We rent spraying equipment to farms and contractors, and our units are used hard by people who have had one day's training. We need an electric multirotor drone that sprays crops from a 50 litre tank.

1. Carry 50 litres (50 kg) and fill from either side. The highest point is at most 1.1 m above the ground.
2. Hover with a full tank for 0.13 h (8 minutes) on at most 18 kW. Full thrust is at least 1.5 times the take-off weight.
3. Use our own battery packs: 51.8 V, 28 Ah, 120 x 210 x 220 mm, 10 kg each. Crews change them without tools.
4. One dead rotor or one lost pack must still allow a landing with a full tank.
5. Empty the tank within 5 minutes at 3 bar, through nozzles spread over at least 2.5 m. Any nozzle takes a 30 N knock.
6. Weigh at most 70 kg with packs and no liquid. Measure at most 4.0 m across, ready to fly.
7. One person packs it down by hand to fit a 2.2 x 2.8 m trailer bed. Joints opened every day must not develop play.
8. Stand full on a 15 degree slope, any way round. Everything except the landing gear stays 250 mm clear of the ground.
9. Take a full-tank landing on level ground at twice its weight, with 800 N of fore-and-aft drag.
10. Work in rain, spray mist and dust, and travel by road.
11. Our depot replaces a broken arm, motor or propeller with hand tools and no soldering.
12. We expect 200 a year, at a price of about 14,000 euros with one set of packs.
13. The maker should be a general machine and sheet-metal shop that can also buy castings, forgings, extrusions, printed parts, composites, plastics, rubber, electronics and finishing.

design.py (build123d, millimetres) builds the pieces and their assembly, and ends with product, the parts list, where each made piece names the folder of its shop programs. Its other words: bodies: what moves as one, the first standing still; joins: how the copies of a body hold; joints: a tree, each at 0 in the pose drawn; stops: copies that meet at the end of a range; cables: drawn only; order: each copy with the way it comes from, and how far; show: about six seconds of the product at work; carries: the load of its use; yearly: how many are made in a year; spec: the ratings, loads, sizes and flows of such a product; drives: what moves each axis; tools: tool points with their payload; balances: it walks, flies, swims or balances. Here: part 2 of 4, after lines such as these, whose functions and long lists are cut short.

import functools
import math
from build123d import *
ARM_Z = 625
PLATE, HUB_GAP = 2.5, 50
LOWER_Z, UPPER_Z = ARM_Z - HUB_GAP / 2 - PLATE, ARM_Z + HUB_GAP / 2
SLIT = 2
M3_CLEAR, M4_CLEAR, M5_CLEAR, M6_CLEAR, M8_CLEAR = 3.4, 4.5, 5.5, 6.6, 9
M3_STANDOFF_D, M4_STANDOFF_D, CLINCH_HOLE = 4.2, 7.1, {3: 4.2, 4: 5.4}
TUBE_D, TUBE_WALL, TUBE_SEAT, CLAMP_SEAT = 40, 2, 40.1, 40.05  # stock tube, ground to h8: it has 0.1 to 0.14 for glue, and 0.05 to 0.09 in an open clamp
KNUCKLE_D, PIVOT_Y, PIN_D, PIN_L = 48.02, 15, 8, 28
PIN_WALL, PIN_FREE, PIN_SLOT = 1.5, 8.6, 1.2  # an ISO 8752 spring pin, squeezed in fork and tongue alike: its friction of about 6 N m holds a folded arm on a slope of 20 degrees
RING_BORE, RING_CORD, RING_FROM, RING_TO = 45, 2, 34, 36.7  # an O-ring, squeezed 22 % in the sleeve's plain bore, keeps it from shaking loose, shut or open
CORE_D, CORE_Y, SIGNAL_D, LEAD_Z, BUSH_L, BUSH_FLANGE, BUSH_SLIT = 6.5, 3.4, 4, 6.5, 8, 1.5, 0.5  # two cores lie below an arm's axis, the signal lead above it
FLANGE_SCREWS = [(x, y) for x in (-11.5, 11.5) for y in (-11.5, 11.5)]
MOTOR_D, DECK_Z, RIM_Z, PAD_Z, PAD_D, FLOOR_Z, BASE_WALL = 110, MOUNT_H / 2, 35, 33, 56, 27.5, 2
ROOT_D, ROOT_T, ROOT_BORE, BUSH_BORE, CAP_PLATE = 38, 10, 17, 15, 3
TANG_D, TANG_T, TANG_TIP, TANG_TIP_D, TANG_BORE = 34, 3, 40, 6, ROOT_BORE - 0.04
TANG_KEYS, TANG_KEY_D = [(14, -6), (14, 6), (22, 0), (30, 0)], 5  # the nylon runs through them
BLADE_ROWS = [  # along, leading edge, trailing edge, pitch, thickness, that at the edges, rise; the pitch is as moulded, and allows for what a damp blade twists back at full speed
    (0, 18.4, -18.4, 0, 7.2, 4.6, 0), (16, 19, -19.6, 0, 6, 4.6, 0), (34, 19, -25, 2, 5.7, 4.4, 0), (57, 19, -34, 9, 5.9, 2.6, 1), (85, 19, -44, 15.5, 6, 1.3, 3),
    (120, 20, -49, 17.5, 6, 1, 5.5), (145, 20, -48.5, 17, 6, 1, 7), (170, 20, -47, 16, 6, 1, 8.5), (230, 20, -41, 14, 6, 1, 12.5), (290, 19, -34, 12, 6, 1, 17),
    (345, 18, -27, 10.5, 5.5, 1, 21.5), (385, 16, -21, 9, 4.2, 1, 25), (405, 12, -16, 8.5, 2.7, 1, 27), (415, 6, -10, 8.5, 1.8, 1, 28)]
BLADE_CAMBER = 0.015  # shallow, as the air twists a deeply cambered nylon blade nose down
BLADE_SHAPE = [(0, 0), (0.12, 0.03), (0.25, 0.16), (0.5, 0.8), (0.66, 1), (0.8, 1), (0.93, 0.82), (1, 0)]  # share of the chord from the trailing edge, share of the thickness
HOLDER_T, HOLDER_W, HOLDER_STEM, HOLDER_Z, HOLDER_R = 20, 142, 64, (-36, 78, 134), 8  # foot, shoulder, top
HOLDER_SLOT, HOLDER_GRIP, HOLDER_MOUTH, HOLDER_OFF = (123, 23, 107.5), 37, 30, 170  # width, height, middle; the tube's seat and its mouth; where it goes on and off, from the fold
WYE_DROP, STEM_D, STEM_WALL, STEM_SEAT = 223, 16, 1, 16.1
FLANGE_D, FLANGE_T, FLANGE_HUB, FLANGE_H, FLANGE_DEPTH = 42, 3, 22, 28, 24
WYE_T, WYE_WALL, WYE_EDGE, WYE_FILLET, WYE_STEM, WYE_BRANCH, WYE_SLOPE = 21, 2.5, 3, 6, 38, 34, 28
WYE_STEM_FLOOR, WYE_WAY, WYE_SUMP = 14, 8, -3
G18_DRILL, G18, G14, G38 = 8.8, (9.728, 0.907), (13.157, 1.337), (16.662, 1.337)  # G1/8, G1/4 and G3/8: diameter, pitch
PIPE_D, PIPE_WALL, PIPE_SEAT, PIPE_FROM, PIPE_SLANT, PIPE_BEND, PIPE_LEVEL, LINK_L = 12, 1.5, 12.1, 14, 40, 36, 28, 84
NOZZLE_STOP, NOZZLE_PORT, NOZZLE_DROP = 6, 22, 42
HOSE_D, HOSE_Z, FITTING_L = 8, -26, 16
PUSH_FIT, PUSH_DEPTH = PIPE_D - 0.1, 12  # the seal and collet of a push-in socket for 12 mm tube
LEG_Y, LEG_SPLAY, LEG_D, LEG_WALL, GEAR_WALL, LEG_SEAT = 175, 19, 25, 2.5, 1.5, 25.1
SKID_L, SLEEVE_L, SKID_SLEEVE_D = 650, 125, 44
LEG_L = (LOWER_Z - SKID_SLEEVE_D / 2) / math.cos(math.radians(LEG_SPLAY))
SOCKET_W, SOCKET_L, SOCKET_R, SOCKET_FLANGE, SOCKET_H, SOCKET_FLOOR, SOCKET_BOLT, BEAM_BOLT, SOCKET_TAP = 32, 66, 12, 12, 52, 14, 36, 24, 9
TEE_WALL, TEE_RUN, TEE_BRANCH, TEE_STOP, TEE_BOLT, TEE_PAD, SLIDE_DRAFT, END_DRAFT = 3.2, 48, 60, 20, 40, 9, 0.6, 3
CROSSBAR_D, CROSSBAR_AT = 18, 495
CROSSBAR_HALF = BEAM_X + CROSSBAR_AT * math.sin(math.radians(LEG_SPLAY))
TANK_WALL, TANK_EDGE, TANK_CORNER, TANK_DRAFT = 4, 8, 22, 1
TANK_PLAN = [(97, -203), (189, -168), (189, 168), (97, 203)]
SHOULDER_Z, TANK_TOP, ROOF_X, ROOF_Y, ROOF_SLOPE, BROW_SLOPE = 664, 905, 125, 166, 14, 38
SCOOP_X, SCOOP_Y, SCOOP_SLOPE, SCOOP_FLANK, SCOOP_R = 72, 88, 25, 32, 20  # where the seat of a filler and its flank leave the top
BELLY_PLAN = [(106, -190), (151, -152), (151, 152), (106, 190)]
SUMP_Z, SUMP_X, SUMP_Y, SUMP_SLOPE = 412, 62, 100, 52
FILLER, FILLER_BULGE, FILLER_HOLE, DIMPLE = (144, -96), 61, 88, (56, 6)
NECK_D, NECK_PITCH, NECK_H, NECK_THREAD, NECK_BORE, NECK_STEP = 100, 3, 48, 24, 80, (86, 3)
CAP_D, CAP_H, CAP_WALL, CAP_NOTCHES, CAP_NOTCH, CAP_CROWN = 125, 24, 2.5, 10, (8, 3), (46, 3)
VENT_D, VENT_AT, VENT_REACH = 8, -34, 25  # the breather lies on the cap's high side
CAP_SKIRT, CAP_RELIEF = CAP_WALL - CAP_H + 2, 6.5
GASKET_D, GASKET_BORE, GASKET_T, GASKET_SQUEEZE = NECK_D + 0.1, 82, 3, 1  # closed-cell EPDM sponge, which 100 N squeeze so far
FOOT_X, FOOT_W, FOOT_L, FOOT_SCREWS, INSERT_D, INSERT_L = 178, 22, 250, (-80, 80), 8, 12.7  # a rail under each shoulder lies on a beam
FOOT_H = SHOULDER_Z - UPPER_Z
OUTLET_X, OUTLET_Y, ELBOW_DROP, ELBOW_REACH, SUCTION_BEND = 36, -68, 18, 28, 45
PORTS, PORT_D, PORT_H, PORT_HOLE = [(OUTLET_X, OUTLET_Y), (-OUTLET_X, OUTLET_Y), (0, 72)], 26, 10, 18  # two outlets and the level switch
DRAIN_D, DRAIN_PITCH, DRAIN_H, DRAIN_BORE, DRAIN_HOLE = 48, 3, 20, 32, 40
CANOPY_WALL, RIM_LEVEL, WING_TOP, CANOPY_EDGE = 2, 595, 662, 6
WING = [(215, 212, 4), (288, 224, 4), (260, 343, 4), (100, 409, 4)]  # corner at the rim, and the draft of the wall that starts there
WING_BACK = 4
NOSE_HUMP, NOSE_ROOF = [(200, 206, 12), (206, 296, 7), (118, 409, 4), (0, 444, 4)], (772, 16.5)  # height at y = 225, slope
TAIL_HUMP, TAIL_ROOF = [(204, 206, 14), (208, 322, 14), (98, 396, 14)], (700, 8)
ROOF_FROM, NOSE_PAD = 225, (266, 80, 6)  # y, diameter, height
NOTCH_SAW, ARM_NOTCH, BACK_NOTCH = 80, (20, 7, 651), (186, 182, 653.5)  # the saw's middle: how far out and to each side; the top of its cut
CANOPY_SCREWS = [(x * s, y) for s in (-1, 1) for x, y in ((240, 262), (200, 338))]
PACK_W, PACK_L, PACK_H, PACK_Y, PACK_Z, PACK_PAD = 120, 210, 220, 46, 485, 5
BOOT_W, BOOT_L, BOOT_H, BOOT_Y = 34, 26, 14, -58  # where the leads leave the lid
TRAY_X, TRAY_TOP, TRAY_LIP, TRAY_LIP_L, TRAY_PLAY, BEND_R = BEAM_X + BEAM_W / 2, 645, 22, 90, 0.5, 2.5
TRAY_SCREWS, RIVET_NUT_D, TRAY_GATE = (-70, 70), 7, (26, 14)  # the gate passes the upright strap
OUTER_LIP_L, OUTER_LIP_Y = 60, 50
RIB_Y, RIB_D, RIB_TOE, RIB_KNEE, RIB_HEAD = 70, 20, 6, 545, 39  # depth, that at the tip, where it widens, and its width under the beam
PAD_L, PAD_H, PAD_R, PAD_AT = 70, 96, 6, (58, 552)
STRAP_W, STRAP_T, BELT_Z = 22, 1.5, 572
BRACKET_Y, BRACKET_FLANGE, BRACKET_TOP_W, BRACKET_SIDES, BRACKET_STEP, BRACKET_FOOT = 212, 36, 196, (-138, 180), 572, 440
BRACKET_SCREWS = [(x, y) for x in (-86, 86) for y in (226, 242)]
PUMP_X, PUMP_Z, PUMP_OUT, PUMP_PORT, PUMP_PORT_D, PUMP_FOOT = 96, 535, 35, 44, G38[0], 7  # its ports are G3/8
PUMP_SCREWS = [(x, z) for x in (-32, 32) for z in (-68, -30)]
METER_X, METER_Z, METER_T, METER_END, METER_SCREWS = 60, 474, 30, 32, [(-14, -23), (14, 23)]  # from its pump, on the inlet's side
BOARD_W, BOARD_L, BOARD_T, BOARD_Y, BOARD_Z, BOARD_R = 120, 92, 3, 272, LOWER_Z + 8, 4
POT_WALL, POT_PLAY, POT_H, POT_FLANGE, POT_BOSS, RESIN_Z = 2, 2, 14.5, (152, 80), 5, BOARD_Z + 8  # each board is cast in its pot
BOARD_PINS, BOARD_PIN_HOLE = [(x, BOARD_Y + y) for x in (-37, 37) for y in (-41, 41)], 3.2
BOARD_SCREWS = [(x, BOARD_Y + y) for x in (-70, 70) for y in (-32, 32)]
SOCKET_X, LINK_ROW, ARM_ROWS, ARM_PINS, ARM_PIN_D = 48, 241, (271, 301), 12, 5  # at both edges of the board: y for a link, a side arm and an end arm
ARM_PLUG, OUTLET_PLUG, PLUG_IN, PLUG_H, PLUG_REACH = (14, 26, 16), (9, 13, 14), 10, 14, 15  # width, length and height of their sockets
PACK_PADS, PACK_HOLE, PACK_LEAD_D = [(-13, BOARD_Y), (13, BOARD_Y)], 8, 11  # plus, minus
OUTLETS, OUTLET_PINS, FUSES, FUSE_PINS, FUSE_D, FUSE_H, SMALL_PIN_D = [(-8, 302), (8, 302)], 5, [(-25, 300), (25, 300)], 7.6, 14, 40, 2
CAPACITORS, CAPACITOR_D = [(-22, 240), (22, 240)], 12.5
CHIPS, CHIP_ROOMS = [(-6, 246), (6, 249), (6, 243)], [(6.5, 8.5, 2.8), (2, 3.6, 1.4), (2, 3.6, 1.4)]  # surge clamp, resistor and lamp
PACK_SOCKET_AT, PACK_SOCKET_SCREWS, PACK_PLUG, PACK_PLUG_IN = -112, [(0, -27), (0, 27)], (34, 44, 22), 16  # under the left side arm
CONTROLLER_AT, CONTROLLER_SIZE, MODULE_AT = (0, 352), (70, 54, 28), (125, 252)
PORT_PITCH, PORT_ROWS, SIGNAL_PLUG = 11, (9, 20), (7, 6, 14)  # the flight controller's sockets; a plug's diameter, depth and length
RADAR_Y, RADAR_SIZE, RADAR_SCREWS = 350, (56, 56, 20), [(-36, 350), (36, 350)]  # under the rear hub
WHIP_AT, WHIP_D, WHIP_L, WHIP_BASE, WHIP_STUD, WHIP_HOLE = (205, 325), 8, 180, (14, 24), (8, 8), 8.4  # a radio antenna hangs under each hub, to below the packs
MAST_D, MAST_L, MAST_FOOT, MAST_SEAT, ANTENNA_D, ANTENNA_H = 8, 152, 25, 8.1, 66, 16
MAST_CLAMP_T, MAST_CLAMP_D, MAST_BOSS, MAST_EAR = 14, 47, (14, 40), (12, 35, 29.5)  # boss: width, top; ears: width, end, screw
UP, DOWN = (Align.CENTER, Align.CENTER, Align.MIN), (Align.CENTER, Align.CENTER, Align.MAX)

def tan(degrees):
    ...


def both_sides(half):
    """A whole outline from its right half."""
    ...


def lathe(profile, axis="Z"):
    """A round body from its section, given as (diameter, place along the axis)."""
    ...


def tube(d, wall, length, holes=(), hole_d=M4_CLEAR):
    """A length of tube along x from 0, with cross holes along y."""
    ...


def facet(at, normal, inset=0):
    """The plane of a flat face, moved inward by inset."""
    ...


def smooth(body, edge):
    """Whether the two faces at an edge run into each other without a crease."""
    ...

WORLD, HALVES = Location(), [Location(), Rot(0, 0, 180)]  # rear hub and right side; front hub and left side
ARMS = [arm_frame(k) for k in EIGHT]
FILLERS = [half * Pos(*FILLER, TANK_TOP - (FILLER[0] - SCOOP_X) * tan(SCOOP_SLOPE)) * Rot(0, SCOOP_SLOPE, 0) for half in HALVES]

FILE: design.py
def blade_line(row, hand, side):
    """Points across a blade from the trailing edge: on its back (side 1), its face (-1) or its camber line (0)."""
    x, lead, trail, pitch, thick, edge, rise = row
    camber = BLADE_CAMBER * (lead - trail) * min(pitch / 7, 1)
    return [Vector(x, hand * (y := trail + u * (lead - trail)), rise + y * tan(pitch) + camber * 4 * u * (1 - u) + side * (edge + share * (thick - edge)) / 2)
            for u, share in BLADE_SHAPE]


@functools.cache
def make_blade_tang():
    """Moulded into the root with its bush, it takes the blade's pull to the post: 3.4 kN in hover, 6 kN at full speed."""
    lean = math.degrees(math.asin((TANG_D - TANG_TIP_D) / 2 / TANG_TIP))
    heel, toe = [Vector(x, 0) + Vector(0, d / 2).rotate(Axis.Z, -lean) for x, d in ((0, TANG_D), (TANG_TIP, TANG_TIP_D))]
    with BuildPart() as part:
        with BuildSketch():
            Circle(TANG_D / 2)
            Polygon((heel.X, -heel.Y), (toe.X, -toe.Y), toe, heel, align=None)
            with Locations((TANG_TIP, 0)):
                Circle(TANG_TIP_D / 2)
            Circle(TANG_BORE / 2, mode=Mode.SUBTRACT)
            with Locations(*TANG_KEYS):
                Circle(TANG_KEY_D / 2, mode=Mode.SUBTRACT)
        extrude(amount=TANG_T / 2, both=True)
    return part.part


@functools.cache
def blade_blank(hand):
    with BuildPart() as part:
        sections = []
        for row in BLADE_ROWS:
            back, face = blade_line(row, hand, 1), blade_line(row, hand, -1)
            with BuildLine(mode=Mode.PRIVATE) as section:
                Spline(*back)
                Line(back[-1], face[-1])
                Spline(*face[::-1])
                Line(face[0], back[0])
            sections.append(Face(section.wire()))
        loft(sections)
        lean = ROOT_T * tan(1)
        add(lathe([(0, -ROOT_T / 2), (ROOT_D - lean, -ROOT_T / 2), (ROOT_D, 0), (ROOT_D - lean, ROOT_T / 2), (0, ROOT_T / 2)]))
    return part.part


def blade(hand):
    with BuildPart() as part:
        add(blade_blank(hand))
        Hole(ROOT_BORE / 2)
        add(make_blade_tang(), mode=Mode.SUBTRACT)
    return part.part


def make_blade_bush():
    return lathe([(BUSH_BORE + 1, -ROOT_T / 2), (ROOT_BORE, -ROOT_T / 2), (ROOT_BORE, ROOT_T / 2), (BUSH_BORE + 1, ROOT_T / 2), (BUSH_BORE, ROOT_T / 2 - 0.5), (BUSH_BORE, 0.5 - ROOT_T / 2)])


def make_blade_cw():
    return blade(-1)


def make_blade_ccw():
    return blade(1)


def make_blade_holder():
    """Firm closed-cell EVA. It is pressed down on the tube inboard of the tips, and slid out over both blades, which its slot shuts in."""
    foot, shoulder, top = HOLDER_Z
    with BuildPart() as part:
        with BuildSketch() as sketch:
            Polygon(*both_sides([(HOLDER_STEM / 2, foot), (HOLDER_STEM / 2, shoulder - 20), (HOLDER_W / 2, shoulder), (HOLDER_W / 2, top)]), align=None)
            fillet(sketch.vertices(), HOLDER_R)
            Circle(HOLDER_GRIP / 2, mode=Mode.SUBTRACT)
            Polygon(*both_sides([(HOLDER_MOUTH / 2 + 6, foot), (HOLDER_MOUTH / 2, foot + 14), (HOLDER_MOUTH / 2, 0)]), align=None, mode=Mode.SUBTRACT)
            with Locations((0, HOLDER_SLOT[2])):
                RectangleRounded(*HOLDER_SLOT[:2], 3, mode=Mode.SUBTRACT)
        extrude(amount=HOLDER_T)
    return part.part


# ---- Spray bars
FLANGE_OUTSIDE = [(FLANGE_HUB - 1, -FLANGE_H), (FLANGE_HUB, 0.5 - FLANGE_H), (FLANGE_HUB, -FLANGE_T), (FLANGE_D, -FLANGE_T), (FLANGE_D, 0)]
FLANGE_INSIDE = [(STEM_SEAT + 1, -FLANGE_H), (STEM_SEAT, 0.5 - FLANGE_H), (STEM_SEAT, FLANGE_DEPTH - FLANGE_H)]
STEM_L = WYE_DROP - DECK_Z - PLATE - (FLANGE_H - FLANGE_DEPTH) - WYE_STEM_FLOOR


def make_spray_flange():
    with BuildPart() as part:
        add(lathe(FLANGE_OUTSIDE + [(0, 0), (0, FLANGE_DEPTH - FLANGE_H)] + FLANGE_INSIDE[::-1]))
        with Locations(*FLANGE_SCREWS):
            Hole(M3_CLEAR / 2)
    return part.part


WYE_SOCKETS = [(90, STEM_SEAT, WYE_STEM_FLOOR, WYE_STEM), *[(heading, PIPE_SEAT, PIPE_FROM, WYE_BRANCH) for heading in (-WYE_SLOPE, 180 + WYE_SLOPE)]]  # heading, bore, stop, mouth


def drilled(d, floor, mouth):
    """The room that a drill leaves, coming down the x axis."""
    return lathe([(0, floor - d / 2 / tan(59)), (d, floor), (d, mouth), (0, mouth)], "X")


def wye_outline():
    with BuildSketch() as sketch:
        for heading, bore, _, mouth in WYE_SOCKETS:
            with Locations(Rot(0, 0, heading)):
                Rectangle(mouth, round(bore + 2 * WYE_WALL), align=(Align.MIN, Align.CENTER))
        fillet([v for v in sketch.vertices() if 7 < Vector(v).length < WYE_BRANCH - 5], WYE_FILLET)
    return sketch.sketch


def make_spray_wye():
    with BuildPart() as part:
        extrude(wye_outline(), amount=WYE_T / 2, both=True)
        fillet([e for e in part.edges() if abs(e.center().Z) > 1 and e.center().length < WYE_BRANCH], WYE_EDGE)
        for heading, bore, stop, mouth in WYE_SOCKETS:
            with Locations(Rot(0, 0, heading)):
                add([drilled(bore, stop, mouth)] + [drilled(WYE_WAY, 0, mouth)] * (bore == PIPE_SEAT), mode=Mode.SUBTRACT)
        with Locations(Rot(0, -90, 0)):
            add([drilled(G18[0], 0, WYE_T / 2), drilled(G18_DRILL, WYE_SUMP, 0)], mode=Mode.SUBTRACT)
    return part.part


def make_branch_pipe():
    with BuildPart() as part:
        with BuildLine() as path:
            slant = PolarLine(Vector(PIPE_FROM, 0).rotate(Axis.Z, -WYE_SLOPE), PIPE_SLANT, -WYE_SLOPE)
            bend = JernArc(slant @ 1, slant % 1, PIPE_BEND, WYE_SLOPE)
            Line(bend @ 1, bend @ 1 + Vector(PIPE_LEVEL, 0))
        with BuildSketch(Plane(slant @ 0, z_dir=slant % 0)):
            Circle(PIPE_D / 2)
            Circle(PIPE_D / 2 - PIPE_WALL, mode=Mode.SUBTRACT)
        sweep(path=path.wire())
    return part.part


def make_link_pipe():
    return tube(PIPE_D, PIPE_WALL, LINK_L)


def make_nozzle_body(through):
    """M12 x 1 port toward -x (and +x if the pipe goes on), diaphragm valve on the side, G3/8 spigot below."""
    with BuildPart() as part:
        add(lathe([(0, 10), (16, 10), (19, 8), (19, -10), (15, -14), (15, -NOZZLE_DROP), (G38[0], -NOZZLE_DROP), (G38[0], -NOZZLE_DROP - 10), (0, -NOZZLE_DROP - 10)]))
        with Locations(*[Rot(0, turn, 0) for turn in ((-90, 90) if through else (-90,))]):
            Cylinder(9, NOZZLE_PORT, align=UP)
        with Locations(Location((0, 0, -26), (90, 0, 0) if through else (0, 90, 0))):
            add(lathe([(0, 0), (12, 0), (12, 10), (22, 10), (22, 23), (19, 25), (0, 25)]))
        with Locations(*[Rot(0, turn, 0) for turn in ((-90, 90) if through else (-90,))]):
            add(lathe([(0, 0), (8, 0), (8, NOZZLE_STOP - 1), (PIPE_D, NOZZLE_STOP - 1), (PIPE_D, NOZZLE_PORT), (0, NOZZLE_PORT)]), mode=Mode.SUBTRACT)
        with Locations((0, 0, 5)):
            Cylinder(3, 70, align=DOWN, mode=Mode.SUBTRACT)
    return part.part


def thin_nut(d, flats, height):
    with BuildPart() as part:
        with BuildSketch():
            RegularPolygon(flats / 2, 6, major_radius=False)
            Circle(d / 2, mode=Mode.SUBTRACT)
        extrude(amount=height)
    return part.part


def make_nozzle_cap():
    with BuildPart() as part:
        add(lathe([(0, 0), (23, 0), (23, -13), (12, -16), (10, -21), (0, -21)]))
        Box(33, 4, 12, align=DOWN)
        add(lathe([(0, 0), (G38[0], 0), (G38[0], -10), (5, -10), (5, -18), (2, -19), (2, -21), (0, -21)]), mode=Mode.SUBTRACT)
    return part.part


def make_hose_fitting():
    with BuildPart() as part:
        with BuildSketch():
            RegularPolygon(7, 6, major_radius=False)
        extrude(amount=6)
        Cylinder(6.8, FITTING_L, align=UP)
        Cylinder(G18[0] / 2, 7, align=DOWN)
        Hole(3)
    return part.part


def make_hose_clip():
    with BuildPart() as part:
        with BuildSketch(Plane.YZ):
            Circle(TUBE_D / 2 + 1.2)
            with Locations((0, HOSE_Z)):
                Circle(HOSE_D / 2 + 1.5)
                Circle(HOSE_D / 2 + 0.2, mode=Mode.SUBTRACT)
            Circle(TUBE_D / 2, mode=Mode.SUBTRACT)
        extrude(amount=3, both=True)
    return part.part


# ---- Landing gear
def socket_outline(length):
    with BuildSketch() as sketch:
        RectangleRounded(SOCKET_W, length, SOCKET_R)
    return sketch.sketch


def make_leg_socket():
    level = Rot(0, LEG_SPLAY, 0)
    with BuildPart() as part:
        extrude(Plane.XY.offset(-SOCKET_FLANGE) * socket_outline(SOCKET_L), amount=2 * SOCKET_FLANGE)
        extrude(Plane.XY.offset(-SOCKET_H) * socket_outline(SOCKET_W), amount=SOCKET_H - SOCKET_FLANGE)
        split(bisect_by=Plane(level), keep=Keep.BOTTOM)
        add(lathe([(0, -SOCKET_H), (LEG_SEAT + 1, -SOCKET_H), (LEG_SEAT, 0.5 - SOCKET_H), (LEG_SEAT, -SOCKET_FLOOR), (0, -SOCKET_FLOOR)]), mode=Mode.SUBTRACT)
        with Locations(*[level * Pos(0, s * BEAM_BOLT, 0) for s in (-1, 1)]):
            Hole(4)
        with Locations(level):
            Cylinder(3, SOCKET_TAP, align=DOWN, mode=Mode.SUBTRACT)
        with Locations(Location((0, 0, -SOCKET_BOLT), (0, 90, 0))):  # across the airframe, where a landing with drift bends the leg least
            Hole(M4_CLEAR / 2)
    return part.part


def socket_core(heading, bore, stop, mouth, way_d=0):
    """The room in a moulded socket that opens toward heading: a tapered seat from stop to mouth, and a passage from the middle to it."""
    flare = 2 * tan(SLIDE_DRAFT)
    passage = [(0, 0), (way_d - flare * stop, 0), (way_d, stop)] if way_d else [(0, stop)]
    return Rot(0, 0, heading) * lathe(passage + [(bore, stop), (bore + flare * (mouth - stop), mouth), (0, mouth)], "X")


def tee_cores(branch_d, heading):
    return [socket_core(0, LEG_SEAT, 0, TEE_RUN / 2), socket_core(180, LEG_SEAT, 0, TEE_RUN / 2), socket_core(heading, branch_d + 0.1, TEE_STOP, TEE_BRANCH, branch_d - 2 * GEAR_WALL)]


def tee_bolts(branch_d, heading):
    """Where each cross bolt stands, and half the width over its pads."""
    return [(Vector(), LEG_D / 2 + TEE_WALL + 0.8), (Vector(TEE_BOLT, 0).rotate(Axis.Z, heading), LEG_D / 2 + TEE_WALL + 0.8 - (LEG_D - branch_d) / 2)]


def tee_body(branch_d, heading):
    with BuildPart() as part:
        Cylinder(LEG_D / 2 + TEE_WALL, TEE_RUN, rotation=(0, 90, 0))
        with Locations(Rot(0, 0, heading) * Rot(0, 90, 0)):
            Cylinder(branch_d / 2 + TEE_WALL - 0.2, TEE_BRANCH, align=UP)
        for at, half in tee_bolts(branch_d, heading):
            with Locations(at):
                add(lathe([(0, -half), (TEE_PAD, -half), (TEE_PAD + 2, 3 - half), (TEE_PAD + 2, half - 3), (TEE_PAD, half), (0, half)]))
    return part.part


def tee(branch_d, heading):
    with BuildPart() as part:
        add(tee_body(branch_d, heading))
        add(tee_cores(branch_d, heading), mode=Mode.SUBTRACT)
        with Locations(*[at for at, _ in tee_bolts(branch_d, heading)]):
            Hole(M4_CLEAR / 2)
    return part.part


SKID_TEE, CROSS_TEE = (LEG_D, 90), (CROSSBAR_D, 90 - LEG_SPLAY)
LEG_TUBE_L, CROSSBAR_L = LEG_L - SOCKET_FLOOR - TEE_STOP, 2 * (CROSSBAR_HALF - TEE_STOP)
LEG_HOLES, LEG_END_HOLES = [CROSSBAR_AT - SOCKET_FLOOR], [SOCKET_BOLT - SOCKET_FLOOR, LEG_L - SOCKET_FLOOR - TEE_BOLT]
SKID_HOLES, CROSSBAR_HOLES = [SKID_L / 2 - LEG_Y, SKID_L / 2 + LEG_Y], [TEE_BOLT - TEE_STOP, CROSSBAR_L - TEE_BOLT + TEE_STOP]


def make_skid_tee():
    return tee(*SKID_TEE)


def upper_half(body):
    """Of the crossbar's tee or its seats, with draft on the three ends."""
    with BuildPart() as part:
        add(body)
        split(bisect_by=Plane.XY, keep=Keep.TOP)
        for heading, mouth in ((0, TEE_RUN / 2), (180, TEE_RUN / 2), (CROSS_TEE[1], TEE_BRANCH)):
            outward = Vector(1, 0).rotate(Axis.Z, heading)
            split(bisect_by=facet(outward * mouth, outward + Vector(0, 0, tan(END_DRAFT))), keep=Keep.BOTTOM)
    return part.part


def make_left_tee_shell():
    """The crossbar meets its leg at a slant, so its tee is moulded as two shells that the bolts close."""
    return upper_half(tee(*CROSS_TEE))


def make_right_tee_shell():
    return mirror(make_left_tee_shell(), Plane.XY)


def make_leg():
    with BuildPart() as part:
        add(tube(LEG_D, LEG_WALL, LEG_TUBE_L, LEG_HOLES))
        with Locations(*[(x, 0) for x in LEG_END_HOLES]):
            Hole(M4_CLEAR / 2)
    return part.part


def make_skid():
    return tube(LEG_D, GEAR_WALL, SKID_L, SKID_HOLES)


def make_crossbar():
    return tube(CROSSBAR_D, GEAR_WALL, CROSSBAR_L, CROSSBAR_HOLES)


SKID_SLEEVE_WALL = (SKID_SLEEVE_D - LEG_D) / 2 + 0.5  # stretched over the skid


def make_skid_sleeve():
    return tube(SKID_SLEEVE_D, SKID_SLEEVE_WALL, SLEEVE_L)


def make_skid_plug():
    bore = LEG_D - 2 * GEAR_WALL + 0.6  # squeezed into the skid
    return lathe([(0, 5), (LEG_D - 6, 5), (LEG_D, 2), (LEG_D, 0), (bore, 0), (bore, -12), (bore - 2, -14), (bore - 7, -14), (bore - 7, 0), (0, 0)], "X")


# ---- Tank
def filler_scoop(inset):
    """What is taken off a corner of the tank's top to seat a filler."""
    with BuildPart() as part:
        Box(600, 600, TANK_TOP + 60, align=UP)
        split(bisect_by=facet((SCOOP_X, 0, TANK_TOP), (tan(SCOOP_SLOPE), 0, 1), inset), keep=Keep.TOP)
        split(bisect_by=facet((0, SCOOP_Y, TANK_TOP), (0, -tan(SCOOP_FLANK), 1), inset), keep=Keep.TOP)
        fillet([e for e in part.edges() if min(e.bounding_box().size) > 1], SCOOP_R + inset)
    return part.part


@functools.cache
def tank_body(inset):
    """The tank's outside, or with inset the room behind that much wall."""
    with BuildPart() as upper:
        with BuildSketch(Plane.XY.offset(SHOULDER_Z + inset)) as plan:
            Polygon(*both_sides(TANK_PLAN), align=None)
            with PolarLocations(math.hypot(*FILLER), 2, math.degrees(math.atan2(FILLER[1], FILLER[0]))):
                Circle(FILLER_BULGE)
            fillet(plan.vertices(), TANK_CORNER)
            if inset:
                offset(amount=-inset)
        extrude(amount=TANK_TOP - SHOULDER_Z - 2 * inset, taper=TANK_DRAFT)
        for s in (-1, 1):
            split(bisect_by=facet((s * ROOF_X, 0, TANK_TOP), (s * tan(ROOF_SLOPE), 0, 1), inset), keep=Keep.BOTTOM)
            split(bisect_by=facet((0, s * ROOF_Y, TANK_TOP), (0, s * tan(BROW_SLOPE), 1), inset), keep=Keep.BOTTOM)
        with Locations(*HALVES):
            add(filler_scoop(inset), mode=Mode.SUBTRACT)
        fillet([e for e in upper.edges() if e.bounding_box().size.Z < 100 and not smooth(upper.part, e)], TANK_EDGE - inset)
    with BuildPart() as belly:
        with BuildSketch(Plane.XY.offset(SHOULDER_Z + 20).reverse()) as plan:
            Polygon(*both_sides(BELLY_PLAN), align=None)
            fillet(plan.vertices(), TANK_CORNER)
            if inset:
                offset(amount=-inset)
        extrude(amount=SHOULDER_Z + 20 - SUMP_Z - inset, taper=TANK_DRAFT)
        for s in (-1, 1):
            split(bisect_by=facet((s * SUMP_X, 0, SUMP_Z), (s * tan(SUMP_SLOPE), 0, -1), inset), keep=Keep.BOTTOM)
            split(bisect_by=facet((0, s * SUMP_Y, SUMP_Z), (0, s * tan(SUMP_SLOPE), -1), inset), keep=Keep.BOTTOM)
        fillet([e for e in belly.edges() if e.bounding_box().max.Z < SHOULDER_Z - 100], TANK_EDGE + 4 - inset)
    with BuildPart() as part:
        add([upper.part, belly.part])
        shoulder = part.faces().filter_by(Plane.XY).sort_by(lambda f: abs(f.center().Z - SHOULDER_Z - inset))[0]
        fillet(shoulder.inner_wires()[0].edges(), TANK_EDGE - 2 + inset)
        width, depth = DIMPLE
        ball = (width ** 2 / 4 + depth ** 2) / (2 * depth)
        with Locations((0, 0, TANK_TOP - depth + ball)):
            Sphere(ball + inset, rotation=(90, 0, 0), mode=Mode.SUBTRACT)
    return part.part


def make_tank():
    with BuildPart() as part:
        add(tank_body(0))
        add(tank_body(TANK_WALL), mode=Mode.SUBTRACT)
        with Locations(*FILLERS):
            Cylinder(FILLER_HOLE / 2, 4 * TANK_WALL, mode=Mode.SUBTRACT)
        with Locations((0, 0, SUMP_Z)):
            Cylinder(DRAIN_HOLE / 2, 4 * TANK_WALL, mode=Mode.SUBTRACT)
            with Locations(*PORTS):
                Cylinder(PORT_HOLE / 2, 4 * TANK_WALL, mode=Mode.SUBTRACT)
    return part.part


def weld_boss(d, height, hole, bore, lead=1):
    """Outside and inside of a fitting that is spin-welded to the tank: it stands on z = 0, and its spigot enters the wall."""
    return ([(d - 2 * lead, height), (d, height - lead), (d, 0), (hole - 0.2, 0), (hole - 0.2, -TANK_WALL)], [(bore, height), (bore, -TANK_WALL)])


NECK_OUTSIDE = weld_boss(NECK_D, NECK_H, FILLER_HOLE, NECK_BORE, 2.5)[0]
NECK_INSIDE = [(NECK_STEP[0], NECK_H), (NECK_STEP[0], NECK_H - NECK_STEP[1]), (NECK_BORE, NECK_H - NECK_STEP[1]), (NECK_BORE, -TANK_WALL)]
PORT_OUTSIDE, PORT_INSIDE = weld_boss(PORT_D, PORT_H, PORT_HOLE, G14[0])
DRAIN_OUTSIDE, DRAIN_INSIDE = weld_boss(DRAIN_D, DRAIN_H, DRAIN_HOLE, DRAIN_BORE, 2)


def make_filler_neck():
    return lathe(NECK_OUTSIDE + NECK_INSIDE[::-1])


def make_port_boss():
    return lathe(PORT_OUTSIDE + PORT_INSIDE[::-1])


def make_drain_neck():
    return lathe(DRAIN_OUTSIDE + DRAIN_INSIDE[::-1])


def make_tank_foot():
    with BuildPart() as part:
        Box(FOOT_W, FOOT_L, FOOT_H)
        with Locations(*[(0, y) for y in FOOT_SCREWS]):
            Hole(INSERT_D / 2)
    return part.part


def cap_body(inset):
    """The cap's outside, or with inset the room behind that much wall; z = 0 is the face that bears on the gasket."""
    rim, top, (notch_r, notch_depth), (crown_d, crown_h) = CAP_WALL - CAP_H, CAP_WALL - inset, CAP_NOTCH, CAP_CROWN
    d, lean = CAP_D - 2 * inset, CAP_H * tan(1.5)
    with BuildPart() as part:
        add(lathe([(0, rim), (d, rim), (d - 2 * lean, top - 3 + inset / 2), (d - 2 * lean - 6 + inset, top), (crown_d + 6 - inset, top), (crown_d - inset, top + crown_h), (0, top + crown_h)]))
        with PolarLocations(CAP_D / 2 - notch_depth + notch_r, CAP_NOTCHES):
            with Locations((0, 0, rim)):
                Cone(notch_r + inset, notch_r + inset + lean, CAP_H, align=UP, mode=Mode.SUBTRACT)
    return part.part


def cap_room(bores=(NECK_D, NECK_D)):
    """With the skirt's bore at its floor and at its mouth: as threaded, or as moulded."""
    with BuildPart() as part:
        add(cap_body(CAP_WALL))
        add(lathe([(bores[0], 0), (bores[1], CAP_SKIRT), (NECK_D + 5.2, CAP_SKIRT), (NECK_D + 5.6, 0)]), mode=Mode.SUBTRACT)
        with Locations((VENT_AT, 0)):
            Cylinder(VENT_D / 2, CAP_WALL, align=UP)
    return part.part


def make_filler_cap():
    with BuildPart() as part:
        add(cap_body(0))
        add(cap_room(), mode=Mode.SUBTRACT)
    return part.part


def make_cap_gasket():
    with BuildPart() as part:
        Cylinder(GASKET_D / 2, GASKET_T, align=UP)
        Hole(GASKET_BORE / 2)
    return part.part

def make_cap_vent():
    """An elbow that lies on the cap, with its mouth toward -x."""
    with BuildPart() as part:
        add(lathe([(0, 11), (10, 11), (13, 8), (13, 0), (VENT_D + 0.4, 0), (VENT_D + 0.4, -CAP_WALL), (VENT_D + 1.5, -CAP_WALL), (VENT_D - 1, -6), (0, -6)]))
        with Locations(Location((0, 0, 5), (0, -90, 0))):
            Cylinder(4.5, VENT_REACH, align=UP)
            Cylinder(1.5, VENT_REACH, align=UP, mode=Mode.SUBTRACT)
        Cylinder(2, 14, mode=Mode.SUBTRACT)
    return part.part


def make_fill_screen():
    d, t = NECK_STEP[0] - 0.5, NECK_STEP[1] - 0.5
    with BuildPart() as part:
        add(lathe([(d, 0), (d, t), (75, t), (60, -68.5), (0, -68.5), (0, -70), (62, -70), (78, 0)]))
        with PolarLocations(16, 6):
            Hole(5)
    return part.part


def make_drain_cap():
    with BuildPart() as part:
        with BuildSketch(Plane.XY.offset(-14)):
            RegularPolygon(29, 12)
        extrude(amount=18)
        Cylinder(DRAIN_D / 2, 14, align=DOWN, mode=Mode.SUBTRACT)
    return part.part


def push_socket(mouth):
    """The room in a push-in socket that opens upward at that height, and its passage down to the origin."""
    return lathe([(0, 0), (8, 0), (8, mouth - PUSH_DEPTH), (PUSH_FIT, mouth - PUSH_DEPTH), (PUSH_FIT, mouth - 1), (PIPE_D + 1, mouth), (0, mouth)])


def make_outlet_elbow():
    with BuildPart() as part:
        with BuildSketch():
            RegularPolygon(8.5, 6, major_radius=False)
        extrude(amount=6)
        Cylinder(G14[0] / 2, 9, align=DOWN)
        Cylinder(5.5, 58, align=DOWN)
        with Locations((0, 0, -35)):
            Box(12, 5, 40, mode=Mode.SUBTRACT)
        Cylinder(7.5, 27, align=UP)
        with Locations(Location((0, 0, ELBOW_DROP), (-90, 0, 0))):
            add(lathe([(0, 0), (14, 0), (14, 8), (19, 10), (19, ELBOW_REACH), (0, ELBOW_REACH)]))
            add(push_socket(ELBOW_REACH), mode=Mode.SUBTRACT)
        with Locations((0, 0, 23)):
            Cylinder(4.5, 79, align=DOWN, mode=Mode.SUBTRACT)
    return part.part


def make_level_switch():
    with BuildPart() as part:
        with BuildSketch():
            RegularPolygon(9.5, 6, major_radius=False)
        extrude(amount=8)
        add(lathe([(0, 0), (G14[0], 0), (G14[0], -9), (6, -9), (6, -24), (11, -24), (11, -44), (0, -44)]))
    return part.part


# ---- Canopies
def faceted(half, top, back_draft, inset):
    """A flat-faced block with rounded edges: drafted walls that rise from an outline at the rim, under the plane top."""
    left = [(-x, y, draft) for (x, y, _), (_, _, draft) in zip(half[:0:-1], half[-2::-1])]
    corners = [c for c in half if c[0]] + left + [(-half[0][0], half[0][1], back_draft)]
    with BuildPart() as part:
        with Locations((0, 300, RIM_LEVEL - 20)):
            Box(800, 500, 400, align=UP)
        for (x, y, draft), (x1, y1, _) in zip(corners, corners[1:] + corners[:1]):
            split(bisect_by=facet((x, y, RIM_LEVEL), Vector(y1 - y, x - x1).normalized() + Vector(0, 0, tan(draft)), inset), keep=Keep.BOTTOM)
        split(bisect_by=facet(*top, inset), keep=Keep.BOTTOM)
        fillet([e for e in part.edges() if e.bounding_box().max.Z > RIM_LEVEL], CANOPY_EDGE - inset)
    return part.part


@functools.cache
def canopy_body(front, inset):
    """A canopy's outside, or with inset the tool that it is formed over. Both run on below the rim."""
    hump, (height, slope) = (NOSE_HUMP, NOSE_ROOF) if front else (TAIL_HUMP, TAIL_ROOF)
    with BuildPart() as part:
        add(faceted(WING, ((0, 0, WING_TOP), (0, 0, 1)), WING_BACK, inset))
        add(faceted(hump, ((0, ROOF_FROM, height), (0, tan(slope), 1)), WING_BACK, inset))
        if front:
            y, d, rise = NOSE_PAD
            with Locations(Pos(0, y, height - (y - ROOF_FROM) * tan(slope)) * Rot(-slope, 0, 0) * Pos(0, 0, -inset)):
                add(lathe([(0, -2), (d + 4 - inset, -2), (d - 2 * rise - inset, rise), (0, rise)]))
    return part.part


NOTCHES = [(arm * Pos(ARM_NOTCH[0], 0), *ARM_NOTCH[1:]) for arm in ARMS[:4]] + [(Location((0, BACK_NOTCH[0], ARM_Z), -90), *BACK_NOTCH[1:])]


def canopy(front):
    with BuildPart() as part:
        add(canopy_body(front, 0))
        add(canopy_body(front, CANOPY_WALL), mode=Mode.SUBTRACT)
        split(bisect_by=Plane.XY.offset(RIM_LEVEL), keep=Keep.TOP)
        for frame, half, top in NOTCHES:
            with BuildSketch(Plane(frame).offset(top - ARM_Z)):
                SlotCenterToCenter(2 * half, NOTCH_SAW, rotation=90)
            extrude(amount=RIM_LEVEL - top, mode=Mode.SUBTRACT)
        with Locations(*[(*at, WING_TOP) for at in CANOPY_SCREWS]):
            Cylinder(M4_CLEAR / 2, 3 * CANOPY_WALL, mode=Mode.SUBTRACT)
    return part.part


def make_front_canopy():
    return canopy(True)


def make_rear_canopy():
    return canopy(False)


# ---- Batteries. The tray's frame is the middle of its floor's back edge, on the upper face.
TRAY_W, TRAY_H = PACK_PAD + PACK_W, TRAY_TOP - PACK_Z
TRAY = Pos(TRAY_X + PLATE, PACK_Y, PACK_Z)


def bent_section(first, second):
    """A sheet bent square about the origin: its inner faces run first along +x and second along +y."""
    with BuildSketch() as sketch:
        Polygon((0, 0), (0, second), (-PLATE, second), (-PLATE, -PLATE), (first, -PLATE), (first, 0), align=None)
        fillet(sketch.vertices().sort_by_distance((-PLATE, -PLATE))[0], BEND_R + PLATE)
        fillet(sketch.vertices().sort_by_distance((0, 0))[0], BEND_R)
    return sketch.sketch


def make_battery_tray():
    with BuildPart() as part:
        extrude(Plane.XZ * bent_section(TRAY_W, TRAY_H), amount=PACK_L / 2, both=True)
        with Locations(*[(TRAY_W / 2, s * PACK_L / 2, -PLATE / 2) for s in (-1, 1)]):  # reliefs beside the lips
            Box(TRAY_LIP_L + 2 * PLATE, 4 * PLATE, PLATE, mode=Mode.SUBTRACT)
        for s in (-1, 1):
            extrude(Plane((TRAY_W / 2, s * (PACK_L / 2 + TRAY_PLAY), 0), (0, -s, 0), (-s, 0, 0)) * bent_section(10, TRAY_LIP), amount=TRAY_LIP_L / 2, both=True)
        for y in (-OUTER_LIP_Y, OUTER_LIP_Y):
            with Locations((TRAY_W, y, -PLATE / 2)):
                Box(4 * PLATE, OUTER_LIP_L + 2 * PLATE, PLATE, mode=Mode.SUBTRACT)
            extrude(Plane((TRAY_W + TRAY_PLAY, y, 0), (-1, 0, 0), (0, 1, 0)) * bent_section(10, TRAY_LIP), amount=OUTER_LIP_L / 2, both=True)
        with Locations((-PLATE, 0, -PLATE)):
            Box(PLATE + PACK_PAD, TRAY_GATE[0], PLATE + TRAY_GATE[1], align=(Align.MIN, Align.CENTER, Align.MIN), mode=Mode.SUBTRACT)
        with Locations(*[Location((0, y, ARM_Z - PACK_Z), (0, 90, 0)) for y in TRAY_SCREWS]):
            Hole(M5_CLEAR / 2)
    return part.part


def make_tray_rib():
    """Welded behind the tray's back and under its floor, it bears on the beam's underside. It lies flat, with the tray's height along y."""
    top, knee, tip = LOWER_Z + PLATE - PACK_Z, RIB_KNEE - PACK_Z, TRAY_W - 10
    with BuildPart() as part:
        with BuildSketch():
            with Locations((-PLATE, -PLATE)):
                Polygon((0, 0), (0, top + PLATE), (-RIB_HEAD, top + PLATE), (-RIB_HEAD, top - 15), (-RIB_D, knee), (-RIB_D, -RIB_D / 2), (-RIB_D / 2, -RIB_D), (RIB_D, -RIB_D),
                        (tip, -RIB_TOE), (tip, 0), align=None)
            with Locations((-PLATE, BELT_Z - PACK_Z)):  # the level strap passes here
                SlotOverall(STRAP_W + 10, 4 * STRAP_T, rotation=90, mode=Mode.SUBTRACT)
        extrude(amount=PLATE)
    return part.part


def make_battery_pad():
    with BuildPart() as part:
        with BuildSketch():
            RectangleRounded(PAD_L, PAD_H, PAD_R)
        extrude(amount=PACK_PAD)
    return part.part


def make_battery():
    with BuildPart() as part:
        Box(PACK_W, PACK_L, PACK_H, align=UP)
        fillet(part.edges(), 6)
        for z in (16, PACK_H - 20):  # seams of the base and the lid
            with BuildSketch(Plane.XY.offset(z)):
                Rectangle(PACK_W, PACK_L)
                RectangleRounded(PACK_W - 3, PACK_L - 3, 5, mode=Mode.SUBTRACT)
            extrude(amount=2, mode=Mode.SUBTRACT)
        with Locations((0, 8, PACK_H)):  # the carrying band in its hollow
            Box(40, 170, 6, align=DOWN, mode=Mode.SUBTRACT)
            Box(28, 170, 3, align=DOWN)
        with BuildSketch(Plane.XY.offset(PACK_H - 6)):
            with Locations((0, BOOT_Y)):
                RectangleRounded(BOOT_W, BOOT_L, 4)
        extrude(amount=BOOT_H + 6)
    return part.part


def strap(width, height, radii):
    """A closed band round a box of that section, with these inner radii below and above."""
    with BuildPart() as part:
        with BuildSketch() as sketch:
            for grow, mode in ((STRAP_T, Mode.ADD), (0, Mode.SUBTRACT)):
                with BuildSketch(mode=Mode.PRIVATE) as loop:
                    Rectangle(width + 2 * grow, height + 2 * grow)
                    for end, radius in zip((0, -1), radii):
                        fillet(loop.vertices().group_by(Axis.Y)[end], radius + grow)
                add(loop.sketch, mode=mode)
        extrude(amount=STRAP_W / 2, both=True)
    return part.part


def make_upright_strap():
    return strap(PACK_W, PACK_H + PLATE, (0.5, 6))


def make_level_strap():
    return strap(PACK_L, TRAY_W + PLATE + STRAP_T, (0.5, 6))


# ---- Pumps and plumbing. The bracket's frame is the inside corner of its bend.
BRACKET_Z = LOWER_Z - PLATE
BRACKET_HOLES = [(s * PUMP_X + x, PUMP_Z + z) for s in (-1, 1) for x, z in PUMP_SCREWS] + [(s * PUMP_X + METER_X + x, METER_Z + z) for s in (-1, 1) for x, z in METER_SCREWS]
BRACKET_OUTLINE = [(-BRACKET_TOP_W / 2, BRACKET_STEP), (BRACKET_SIDES[0], BRACKET_STEP - 50), *[(x, BRACKET_FOOT) for x in BRACKET_SIDES], (BRACKET_SIDES[1], BRACKET_STEP - 62),
                   (BRACKET_TOP_W / 2, BRACKET_STEP)]
BRACKET_WINDOW = ((0, 538), 90, 56, 12)


def make_pump_bracket():
    centre, width, height, corner = BRACKET_WINDOW
    with BuildPart() as part:
        extrude(Plane((0, 0, 0), (0, 1, 0), (-1, 0, 0)) * bent_section(BRACKET_FLANGE, BRACKET_Z - BRACKET_STEP), amount=BRACKET_TOP_W / 2, both=True)
        with BuildSketch(Plane.XZ.shift_origin((0, 0, -BRACKET_Z))):
            Polygon(*BRACKET_OUTLINE, align=None)
            with Locations(centre):
                RectangleRounded(width, height, corner, mode=Mode.SUBTRACT)
            with Locations(*BRACKET_HOLES):
                Circle(CLINCH_HOLE[4] / 2, mode=Mode.SUBTRACT)
        extrude(amount=PLATE)
        with Locations(*[(x, y - BRACKET_Y - PLATE, 0) for x, y in BRACKET_SCREWS]):
            Cylinder(M4_CLEAR / 2, PLATE, align=UP, mode=Mode.SUBTRACT)
    return part.part


def make_pump():
    """Head on top, whose check valves make +x the inlet and -x the outlet; motor below, foot toward -y."""
    with BuildPart() as part:
        Box(58, 58, 40)
        fillet(part.edges().filter_by(Axis.Z), 10)
        Cylinder(26, 92, align=DOWN)
        Cylinder(PUMP_PORT_D / 2, 2 * PUMP_PORT, rotation=(0, 90, 0))
        with Locations((0, -PUMP_OUT, -49)):
            Box(76, PUMP_FOOT, 52, align=(Align.CENTER, Align.MIN, Align.CENTER))
            Box(24, 14, 52, align=(Align.CENTER, Align.MIN, Align.CENTER))
        Cylinder(4, 2 * PUMP_PORT, rotation=(0, 90, 0), mode=Mode.SUBTRACT)
        add(lathe([(0, -92), (6, -92), (6, -82), (31, -82), (31, -34), (6, -34), (6, -20), (20, -20), (20, -10), (0, -10)]), mode=Mode.SUBTRACT)
        with Locations(*[Location((x, -PUMP_OUT, z), (-90, 0, 0)) for x, z in PUMP_SCREWS]):
            Cylinder(M4_CLEAR / 2, PUMP_FOOT, align=UP, mode=Mode.SUBTRACT)
    return part.part


def make_pump_rotor():
    with BuildPart() as part:
        add(lathe([(0, -91), (5.95, -91), (5.95, -80), (30, -80), (30, -36), (5.95, -36), (5.95, -12), (0, -12)]))
        with Locations((1.5, 0, -15)):  # the eccentric
            Cylinder(7, 6)
    return part.part


def make_flow_meter():
    with BuildPart() as part:
        Cylinder(17, METER_T, rotation=(90, 0, 0))
        Cylinder(9.5, 2 * METER_END)
        Box(12, PUMP_OUT, 30, align=(Align.CENTER, Align.MAX, Align.CENTER))
        with Locations((0, -PUMP_OUT, 0)):
            Box(38, PUMP_FOOT, 56, align=(Align.CENTER, Align.MIN, Align.CENTER))
        with Locations(WORLD, Rot(180, 0, 0)):
            add(push_socket(METER_END), mode=Mode.SUBTRACT)
        with Locations(*[Location((x, -PUMP_OUT, z), (-90, 0, 0)) for x, z in METER_SCREWS]):
            Cylinder(M4_CLEAR / 2, PUMP_FOOT, align=UP, mode=Mode.SUBTRACT)
    return part.part


def make_suction_hose(apart):
    """From the floor of an outlet elbow's socket, forward and up into a flow meter that stands so far from it."""
    run = apart - ELBOW_REACH + PUSH_DEPTH
    rise = METER_Z - METER_END + PUSH_DEPTH - (SUMP_Z - PORT_H - ELBOW_DROP)
    with BuildPart() as part:
        with BuildLine() as path:
            FilletPolyline((0, 0, 0), (0, run, 0), (0, run, -rise), radius=SUCTION_BEND)
        with BuildSketch(Plane.XZ):
            Circle(PIPE_D / 2)
            Circle(4, mode=Mode.SUBTRACT)
        sweep(path=path.wire())
    return part.part


def make_inlet_elbow():
    """Its nut goes on the pump's inlet, and its stem stands in the flow meter."""
    reach, drop = METER_X - PUMP_PORT, PUMP_Z - METER_Z - METER_END + PUSH_DEPTH
    with BuildPart() as part:
        add(lathe([(0, -10), (22, -10), (22, 6), (15, 9), (15, reach + 6), (11, reach + 8), (0, reach + 8)], "X"))
        with Locations((reach, 0, 0)):
            Cylinder(PIPE_D / 2, drop, align=DOWN)
            Cylinder(4, drop, align=DOWN, mode=Mode.SUBTRACT)
        add(lathe([(0, -10), (PUMP_PORT_D, -10), (PUMP_PORT_D, 0), (9, 0), (9, reach + 5), (0, reach + 5)], "X"), mode=Mode.SUBTRACT)
    return part.part


MANIFOLD_L, MANIFOLD_BRANCHES, MANIFOLD_REACH = 54, (20, 34), 22


def make_manifold():
    """Its nut goes on the pump's outlet; one hose goes straight on, two leave at its side."""
    with BuildPart() as part:
        add(lathe([(0, -10), (22, -10), (22, 6), (16, 9), (16, MANIFOLD_L), (0, MANIFOLD_L)], "X"))
        with Locations(*[Location((x, 0, 0), (90, 0, 0)) for x in MANIFOLD_BRANCHES]):
            Cylinder(6.5, MANIFOLD_REACH, align=UP)
            Cylinder(3, MANIFOLD_REACH, align=UP, mode=Mode.SUBTRACT)
        add(lathe([(0, -10), (PUMP_PORT_D, -10), (PUMP_PORT_D, 0), (8, 0), (8, 42), (6, 42), (6, MANIFOLD_L), (0, MANIFOLD_L)], "X"), mode=Mode.SUBTRACT)
    return part.part


# ---- Electronics
def pin_pair(at, pitch):
    """Plus and minus of a part on the board; those on the left are turned half round."""
    return [(at[0], at[1] + side * math.copysign(pitch / 2, at[0])) for side in (-1, 1)]


HEAVY_SOCKETS = [(s * SOCKET_X, y) for s in (-1, 1) for y in (LINK_ROW, *ARM_ROWS)]
BOARD_TOP, POT_Z = BOARD_Z + BOARD_T, LOWER_Z + PLATE


def make_distribution_board():
    heavy, small = [[pin for places, pitch in parts for at in places for pin in pin_pair(at, pitch)] for parts in ([(HEAVY_SOCKETS, ARM_PINS)], [(OUTLETS, OUTLET_PINS), (FUSES, FUSE_PINS)])]
    with BuildPart() as part:
        with BuildSketch():
            RectangleRounded(BOARD_W, BOARD_L, BOARD_R)
            for d, places in ((BOARD_PIN_HOLE, BOARD_PINS), (PACK_HOLE, PACK_PADS), (ARM_PIN_D, heavy), (SMALL_PIN_D, small)):
                with Locations(*[(x, y - BOARD_Y) for x, y in places]):
                    Circle(d / 2, mode=Mode.SUBTRACT)
        extrude(amount=BOARD_T)
    return part.part


def pot_room():
    """The pot's inside, round the four bosses and pins that the board sits on. It is drawn where it stands in the rear hub."""
    with BuildPart() as part:
        with BuildSketch(Plane((0, BOARD_Y, POT_Z + POT_WALL))):
            RectangleRounded(BOARD_W + 2 * POT_PLAY, BOARD_L + 2 * POT_PLAY, BOARD_R)
        extrude(amount=POT_H - POT_WALL, taper=-1)
        with Locations(*BOARD_PINS):
            add(lathe([(0, POT_Z), (POT_BOSS + 0.2, POT_Z), (POT_BOSS, BOARD_Z), (3, BOARD_Z), (2.9, BOARD_TOP), (0, BOARD_TOP)]), mode=Mode.SUBTRACT)
    return part.part


def make_board_pot():
    """The pack's leads fill the two holes of its floor."""
    grow = POT_PLAY + POT_WALL
    with BuildPart() as part:
        with BuildSketch(Plane((0, BOARD_Y, POT_Z))):
            RectangleRounded(BOARD_W + 2 * grow, BOARD_L + 2 * grow, BOARD_R + POT_WALL)
        extrude(amount=POT_H, taper=-1)
        with BuildSketch(Plane((0, BOARD_Y, POT_Z + POT_H))):
            RectangleRounded(*POT_FLANGE, BOARD_R)
        extrude(amount=-POT_WALL)
        add(pot_room(), mode=Mode.SUBTRACT)
        for d, places in ((M3_CLEAR, BOARD_SCREWS), (PACK_LEAD_D, PACK_PADS)):
            with Locations(*[(*at, POT_Z) for at in places]):
                Cylinder(d / 2, POT_H, align=UP, mode=Mode.SUBTRACT)
    return part.part


def make_potting():
    """It covers all copper; sockets, fuse holders and capacitors stand out of it."""
    with BuildPart() as part:
        add(pot_room())
        split(bisect_by=Plane.XY.offset(RESIN_Z), keep=Keep.BOTTOM)
        with Locations((0, BOARD_Y, BOARD_Z)):
            Box(BOARD_W, BOARD_L, BOARD_T, align=UP, mode=Mode.SUBTRACT)
        with BuildSketch(Plane.XY.offset(BOARD_TOP)):
            for places, size in ((HEAVY_SOCKETS, ARM_PLUG), (OUTLETS, OUTLET_PLUG)):
                with Locations(*places):
                    Rectangle(*size[:2])
            for places, d in ((FUSES, FUSE_D), (CAPACITORS, CAPACITOR_D + 0.5)):
                with Locations(*places):
                    Circle(d / 2)
        extrude(amount=POT_H, mode=Mode.SUBTRACT)
        for at, room in zip(CHIPS, CHIP_ROOMS):
            with Locations((*at, BOARD_TOP)):
                Box(*room, align=UP, mode=Mode.SUBTRACT)
        with Locations(*[(*at, BOARD_Z) for at in CAPACITORS]):
            Box(7, 2, 1.5, align=DOWN, mode=Mode.SUBTRACT)  # their leads
        with Locations(*[(*at, POT_Z) for at in PACK_PADS]):
            Cylinder(PACK_LEAD_D / 2, BOARD_Z - POT_Z, align=UP, mode=Mode.SUBTRACT)
    return part.part


def plug_nose(size, squeeze=0):
    """Two cut corners key it, and its seal is squeezed in the socket."""
    with BuildSketch(Plane.XY.offset(size[2])) as sketch:
        Rectangle(size[0] - 3 + squeeze, size[1] - 3 + squeeze)
        chamfer(sketch.vertices().group_by(Axis.Y)[0], 2)
    return sketch.sketch


def make_board_socket(size):
    with BuildPart() as part:
        Box(*size, align=UP)
        extrude(plug_nose(size), amount=-PLUG_IN, mode=Mode.SUBTRACT)
    return part.part


def make_board_plug(size, reach):
    """In its socket's frame. Its head reaches so far toward +x."""
    width, length, height = size
    with BuildPart() as part:
        with Locations((-width / 2, 0, height)):
            Box(width / 2 + reach, length, PLUG_H, align=(Align.MIN, Align.CENTER, Align.MIN))
        extrude(plug_nose(size, 0.04), amount=-PLUG_IN)
    return part.part


def make_fuse_holder():
    with BuildPart() as part:
        Cylinder(FUSE_D / 2, FUSE_H - 10, align=UP)
        with BuildSketch(Plane.XY.offset(FUSE_H)):
            RegularPolygon(FUSE_D / 2 + 1, 12)
        extrude(amount=-10)
    return part.part


def make_pack_socket():
    length, width, height = PACK_PLUG
    with BuildPart() as part:
        Box(*PACK_PLUG, align=DOWN)
        fillet(part.edges().filter_by(Axis.X).group_by(Axis.Z)[0], 5)
        Box(12, width + 20, 3, align=DOWN)
        with Locations(*PACK_SOCKET_SCREWS):
            Hole(M3_CLEAR / 2)
        with Locations((length / 2, 0, -height / 2)):
            Box(PACK_PLUG_IN, width - 10, height - 8, align=(Align.MAX, Align.CENTER, Align.CENTER), mode=Mode.SUBTRACT)
    return part.part


def make_pack_plug():
    """The thumb lever of its latch lies under the socket."""
    length, width, height = PACK_PLUG
    with BuildPart() as part:
        Box(length, width - 4, height - 2, align=(Align.MIN, Align.CENTER, Align.CENTER))
        fillet(part.edges().filter_by(Axis.X), 5)
        Box(PACK_PLUG_IN, width - 9.96, height - 7.96, align=(Align.MAX, Align.CENTER, Align.CENTER))
        with Locations((6, 0, -height / 2 - 2)):
            Box(length, 12, 3)
            Box(4, 12, 4, align=UP)
    return part.part


def controller_ports(s):
    """On the side s of the flight controller: six sockets toward the hub's window, from the middle outward, then four in its end."""
    width, length, _ = CONTROLLER_SIZE
    return ([Location((s * (n + 0.5) * PORT_PITCH, -length / 2, z), (90, 0, 0)) for n in range(3) for z in PORT_ROWS] +
            [Location((s * width / 2, 3 + (n - 1.5) * PORT_PITCH, PORT_ROWS[1]), (0, s * 90, 0)) for n in range(4)])


def signal_nose(squeeze=0):
    """A flat keys it."""
    d = SIGNAL_PLUG[0] - 1 + squeeze
    with BuildPart() as part:
        Cylinder(d / 2, SIGNAL_PLUG[1], align=DOWN)
        split(bisect_by=Plane.YZ.offset(d / 2 - 0.8), keep=Keep.BOTTOM)
    return part.part


def make_flight_controller():
    with BuildPart() as part:
        Box(*CONTROLLER_SIZE, align=UP)
        fillet(part.edges().filter_by(Axis.Z), 3)
        chamfer(part.edges().group_by(Axis.Z)[-1], 1.5)
        with Locations(*controller_ports(-1), *controller_ports(1)):
            add(signal_nose(), mode=Mode.SUBTRACT)
    return part.part


def make_signal_plug(length):
    d = SIGNAL_PLUG[0]
    with BuildPart() as part:
        add(lathe([(0, 0), (d, 0), (d, length - 5), (SIGNAL_D + 1, length), (0, length)]))
        add(signal_nose(0.04))
    return part.part


def make_radar():
    width, _, _ = RADAR_SIZE
    with BuildPart() as part:
        Box(*RADAR_SIZE, align=DOWN)
        fillet(part.edges().filter_by(Axis.Z) + part.edges().group_by(Axis.Z)[0], 5)
        Box(width + 28, 20, 3, align=DOWN)
        with Locations(*[(x, y - RADAR_Y) for x, y in RADAR_SCREWS]):
            Hole(M4_CLEAR / 2)
    return part.part


def make_cased_unit(width, length, height):
    """A potted unit on its adhesive pad, whose leads leave the face toward -y."""
    with BuildPart() as part:
        Box(width, length, height, align=UP)
        fillet(part.edges().filter_by(Axis.Z), 4)
        chamfer(part.edges().group_by(Axis.Z)[-1], 1.5)
    return part.part


def mast_clamp_outline():
    with BuildSketch() as sketch:
        Circle(MAST_CLAMP_D / 2)
        Rectangle(*MAST_BOSS, align=(Align.CENTER, Align.MIN))
        Rectangle(*MAST_EAR[:2], align=(Align.CENTER, Align.MAX))
        fillet([v for v in sketch.vertices() if 15 < abs(v.Y) < MAST_CLAMP_D / 2], 3.5)
    return sketch.sketch


def make_mast_clamp():
    with BuildPart() as part:
        with BuildSketch():
            add(mast_clamp_outline())
            Circle(CLAMP_SEAT / 2, mode=Mode.SUBTRACT)
            Rectangle(SLIT, MAST_EAR[1], align=(Align.CENTER, Align.MAX), mode=Mode.SUBTRACT)
        extrude(amount=MAST_CLAMP_T / 2, both=True)
        with Locations(Location((0, MAST_FOOT, 0), (-90, 0, 0))):
            Cylinder(MAST_SEAT / 2, 20, align=UP, mode=Mode.SUBTRACT)
        with Locations(Location((0, -MAST_EAR[2], 0), (0, 90, 0))):
            Hole(2)
            Cylinder(M4_CLEAR / 2, 10, align=UP, mode=Mode.SUBTRACT)
    return part.part


def make_antenna():
    with BuildPart() as part:
        Cylinder(ANTENNA_D / 2, ANTENNA_H, align=UP)
        fillet(part.edges().group_by(Axis.Z)[-1], 6)
        Cylinder(8, 14, align=DOWN)
        Cylinder(MAST_SEAT / 2, 14, align=DOWN, mode=Mode.SUBTRACT)
    return part.part


def make_radio_antenna():
    """It hangs from z = 0, with the dipole in its lowest third. Its lead leaves through the stud."""
    (base_d, base_l), (stud_d, stud_l) = WHIP_BASE, WHIP_STUD
    return lathe([(0, stud_l), (stud_d, stud_l), (stud_d, 0), (base_d, 0), (base_d, 6 - base_l), (WHIP_D, -base_l), (WHIP_D, 2 - WHIP_L), (WHIP_D - 4, -WHIP_L), (0, -WHIP_L)])


# ---- Standard parts
def cap_screw(d, length):
    head, key = {3: (5.5, 2.5), 4: (7, 3), 5: (8.5, 4), 6: (10, 5), 8: (13, 6)}[d]
    return socketed([(head, 0), (head, 0.9 * d), (0.9 * head, d)], d, length, key)


def button_screw(d, length):
    head, height, key = {3: (5.7, 1.65, 2), 4: (7.6, 2.2, 2.5), 5: (9.5, 2.75, 3)}[d]
    return socketed([(head, 0), (head, 0.15 * height), (0.9 * head, 0.4 * height), (0.5 * head, height)], d, length, key)


def socketed(head, d, length, key):
    top = head[-1][1]
    with BuildPart() as part:
        add(lathe([(0, -length), (0.77 * d, -length), (d, 0.12 * d - length), (d, 0), *head, (0, top)]))
        with BuildSketch(Plane.XY.offset(top)):
            RegularPolygon(key / 2, 6, major_radius=False)
        extrude(amount=-0.55 * top, mode=Mode.SUBTRACT)
    return part.part


def lock_nut(d):
    flats, body, height = {4: (7, 3.2, 5), 5: (8, 4.7, 6.2)}[d]
    with BuildPart() as part:
        with BuildSketch():
            RegularPolygon(flats / 2, 6, major_radius=False)
        extrude(amount=body)
        Cylinder(0.47 * flats, height, align=UP)
        Hole(d / 2)
    return part.part


def ring(bore, d, start, end, edge=0):
    with BuildPart() as part:
        add(lathe([(bore, start), (d, start), (d, end), (bore, end)]))
        if edge:
            chamfer(part.edges().filter_by(GeomType.CIRCLE), edge)
    return part.part


def make_sleeve_ring():
    with BuildPart() as part:
        Torus((RING_BORE + RING_CORD) / 2, RING_CORD / 2)
    return part.part


def clinch_nut(d):
    body, height = {3: (6.3, 1.5), 4: (7.9, 2)}[d]
    return lathe([(d, -0.9), (CLINCH_HOLE[d], -0.9), (CLINCH_HOLE[d], 0), (body, 0), (body, height), (d, height)])


def make_fold_pin():
    """As squeezed in its holes. The slot faces away from the leads."""
    d, bore = PIN_D + 0.04, PIN_D - 2 * PIN_WALL
    with BuildPart() as part:
        add(lathe([(bore, 0), (PIN_D - 1, 0), (d, 2), (d, PIN_L - 2), (PIN_D - 1, PIN_L), (bore, PIN_L)]))
        Box(PIN_SLOT, PIN_D, PIN_L, align=(Align.CENTER, Align.MIN, Align.MIN), mode=Mode.SUBTRACT)
    return part.part


def cable_bush(d, wall):
    """For a hole of that diameter: its flange lies under the wall, and its bead springs out above it."""
    return lathe([(d - 3, -1.5), (d + 4, -1.5), (d + 4, 0), (d + 0.2, 0), (d + 0.2, wall), (d + 0.8, wall), (d - 1, wall + 1.5), (d - 3, wall + 1.5)])


def make_tube_bush():
    """The three leads are laid in through its slits. Pushed into each end of an arm, it closes on them and takes their pull."""
    bore = TUBE_D - 2 * TUBE_WALL
    with BuildPart() as part:
        add(lathe([(0, -BUSH_FLANGE), (TUBE_D - 1, -BUSH_FLANGE), (TUBE_D - 1, 0), (bore + 0.4, 0), (bore + 0.4, BUSH_L - 1), (bore - 1, BUSH_L), (0, BUSH_L)], "X"))
        with BuildSketch(Plane.YZ):
            with Locations((0, -LEAD_Z)):
                SlotCenterToCenter(2 * CORE_Y, CORE_D)
            with Locations((0, LEAD_Z)):
                Circle(SIGNAL_D / 2)
            with Locations(*[(0, s * (LEAD_Z + TUBE_D / 4)) for s in (-1, 1)]):
                Rectangle(BUSH_SLIT, TUBE_D / 2)
        extrude(amount=BUSH_L, both=True, mode=Mode.SUBTRACT)
    return part.part
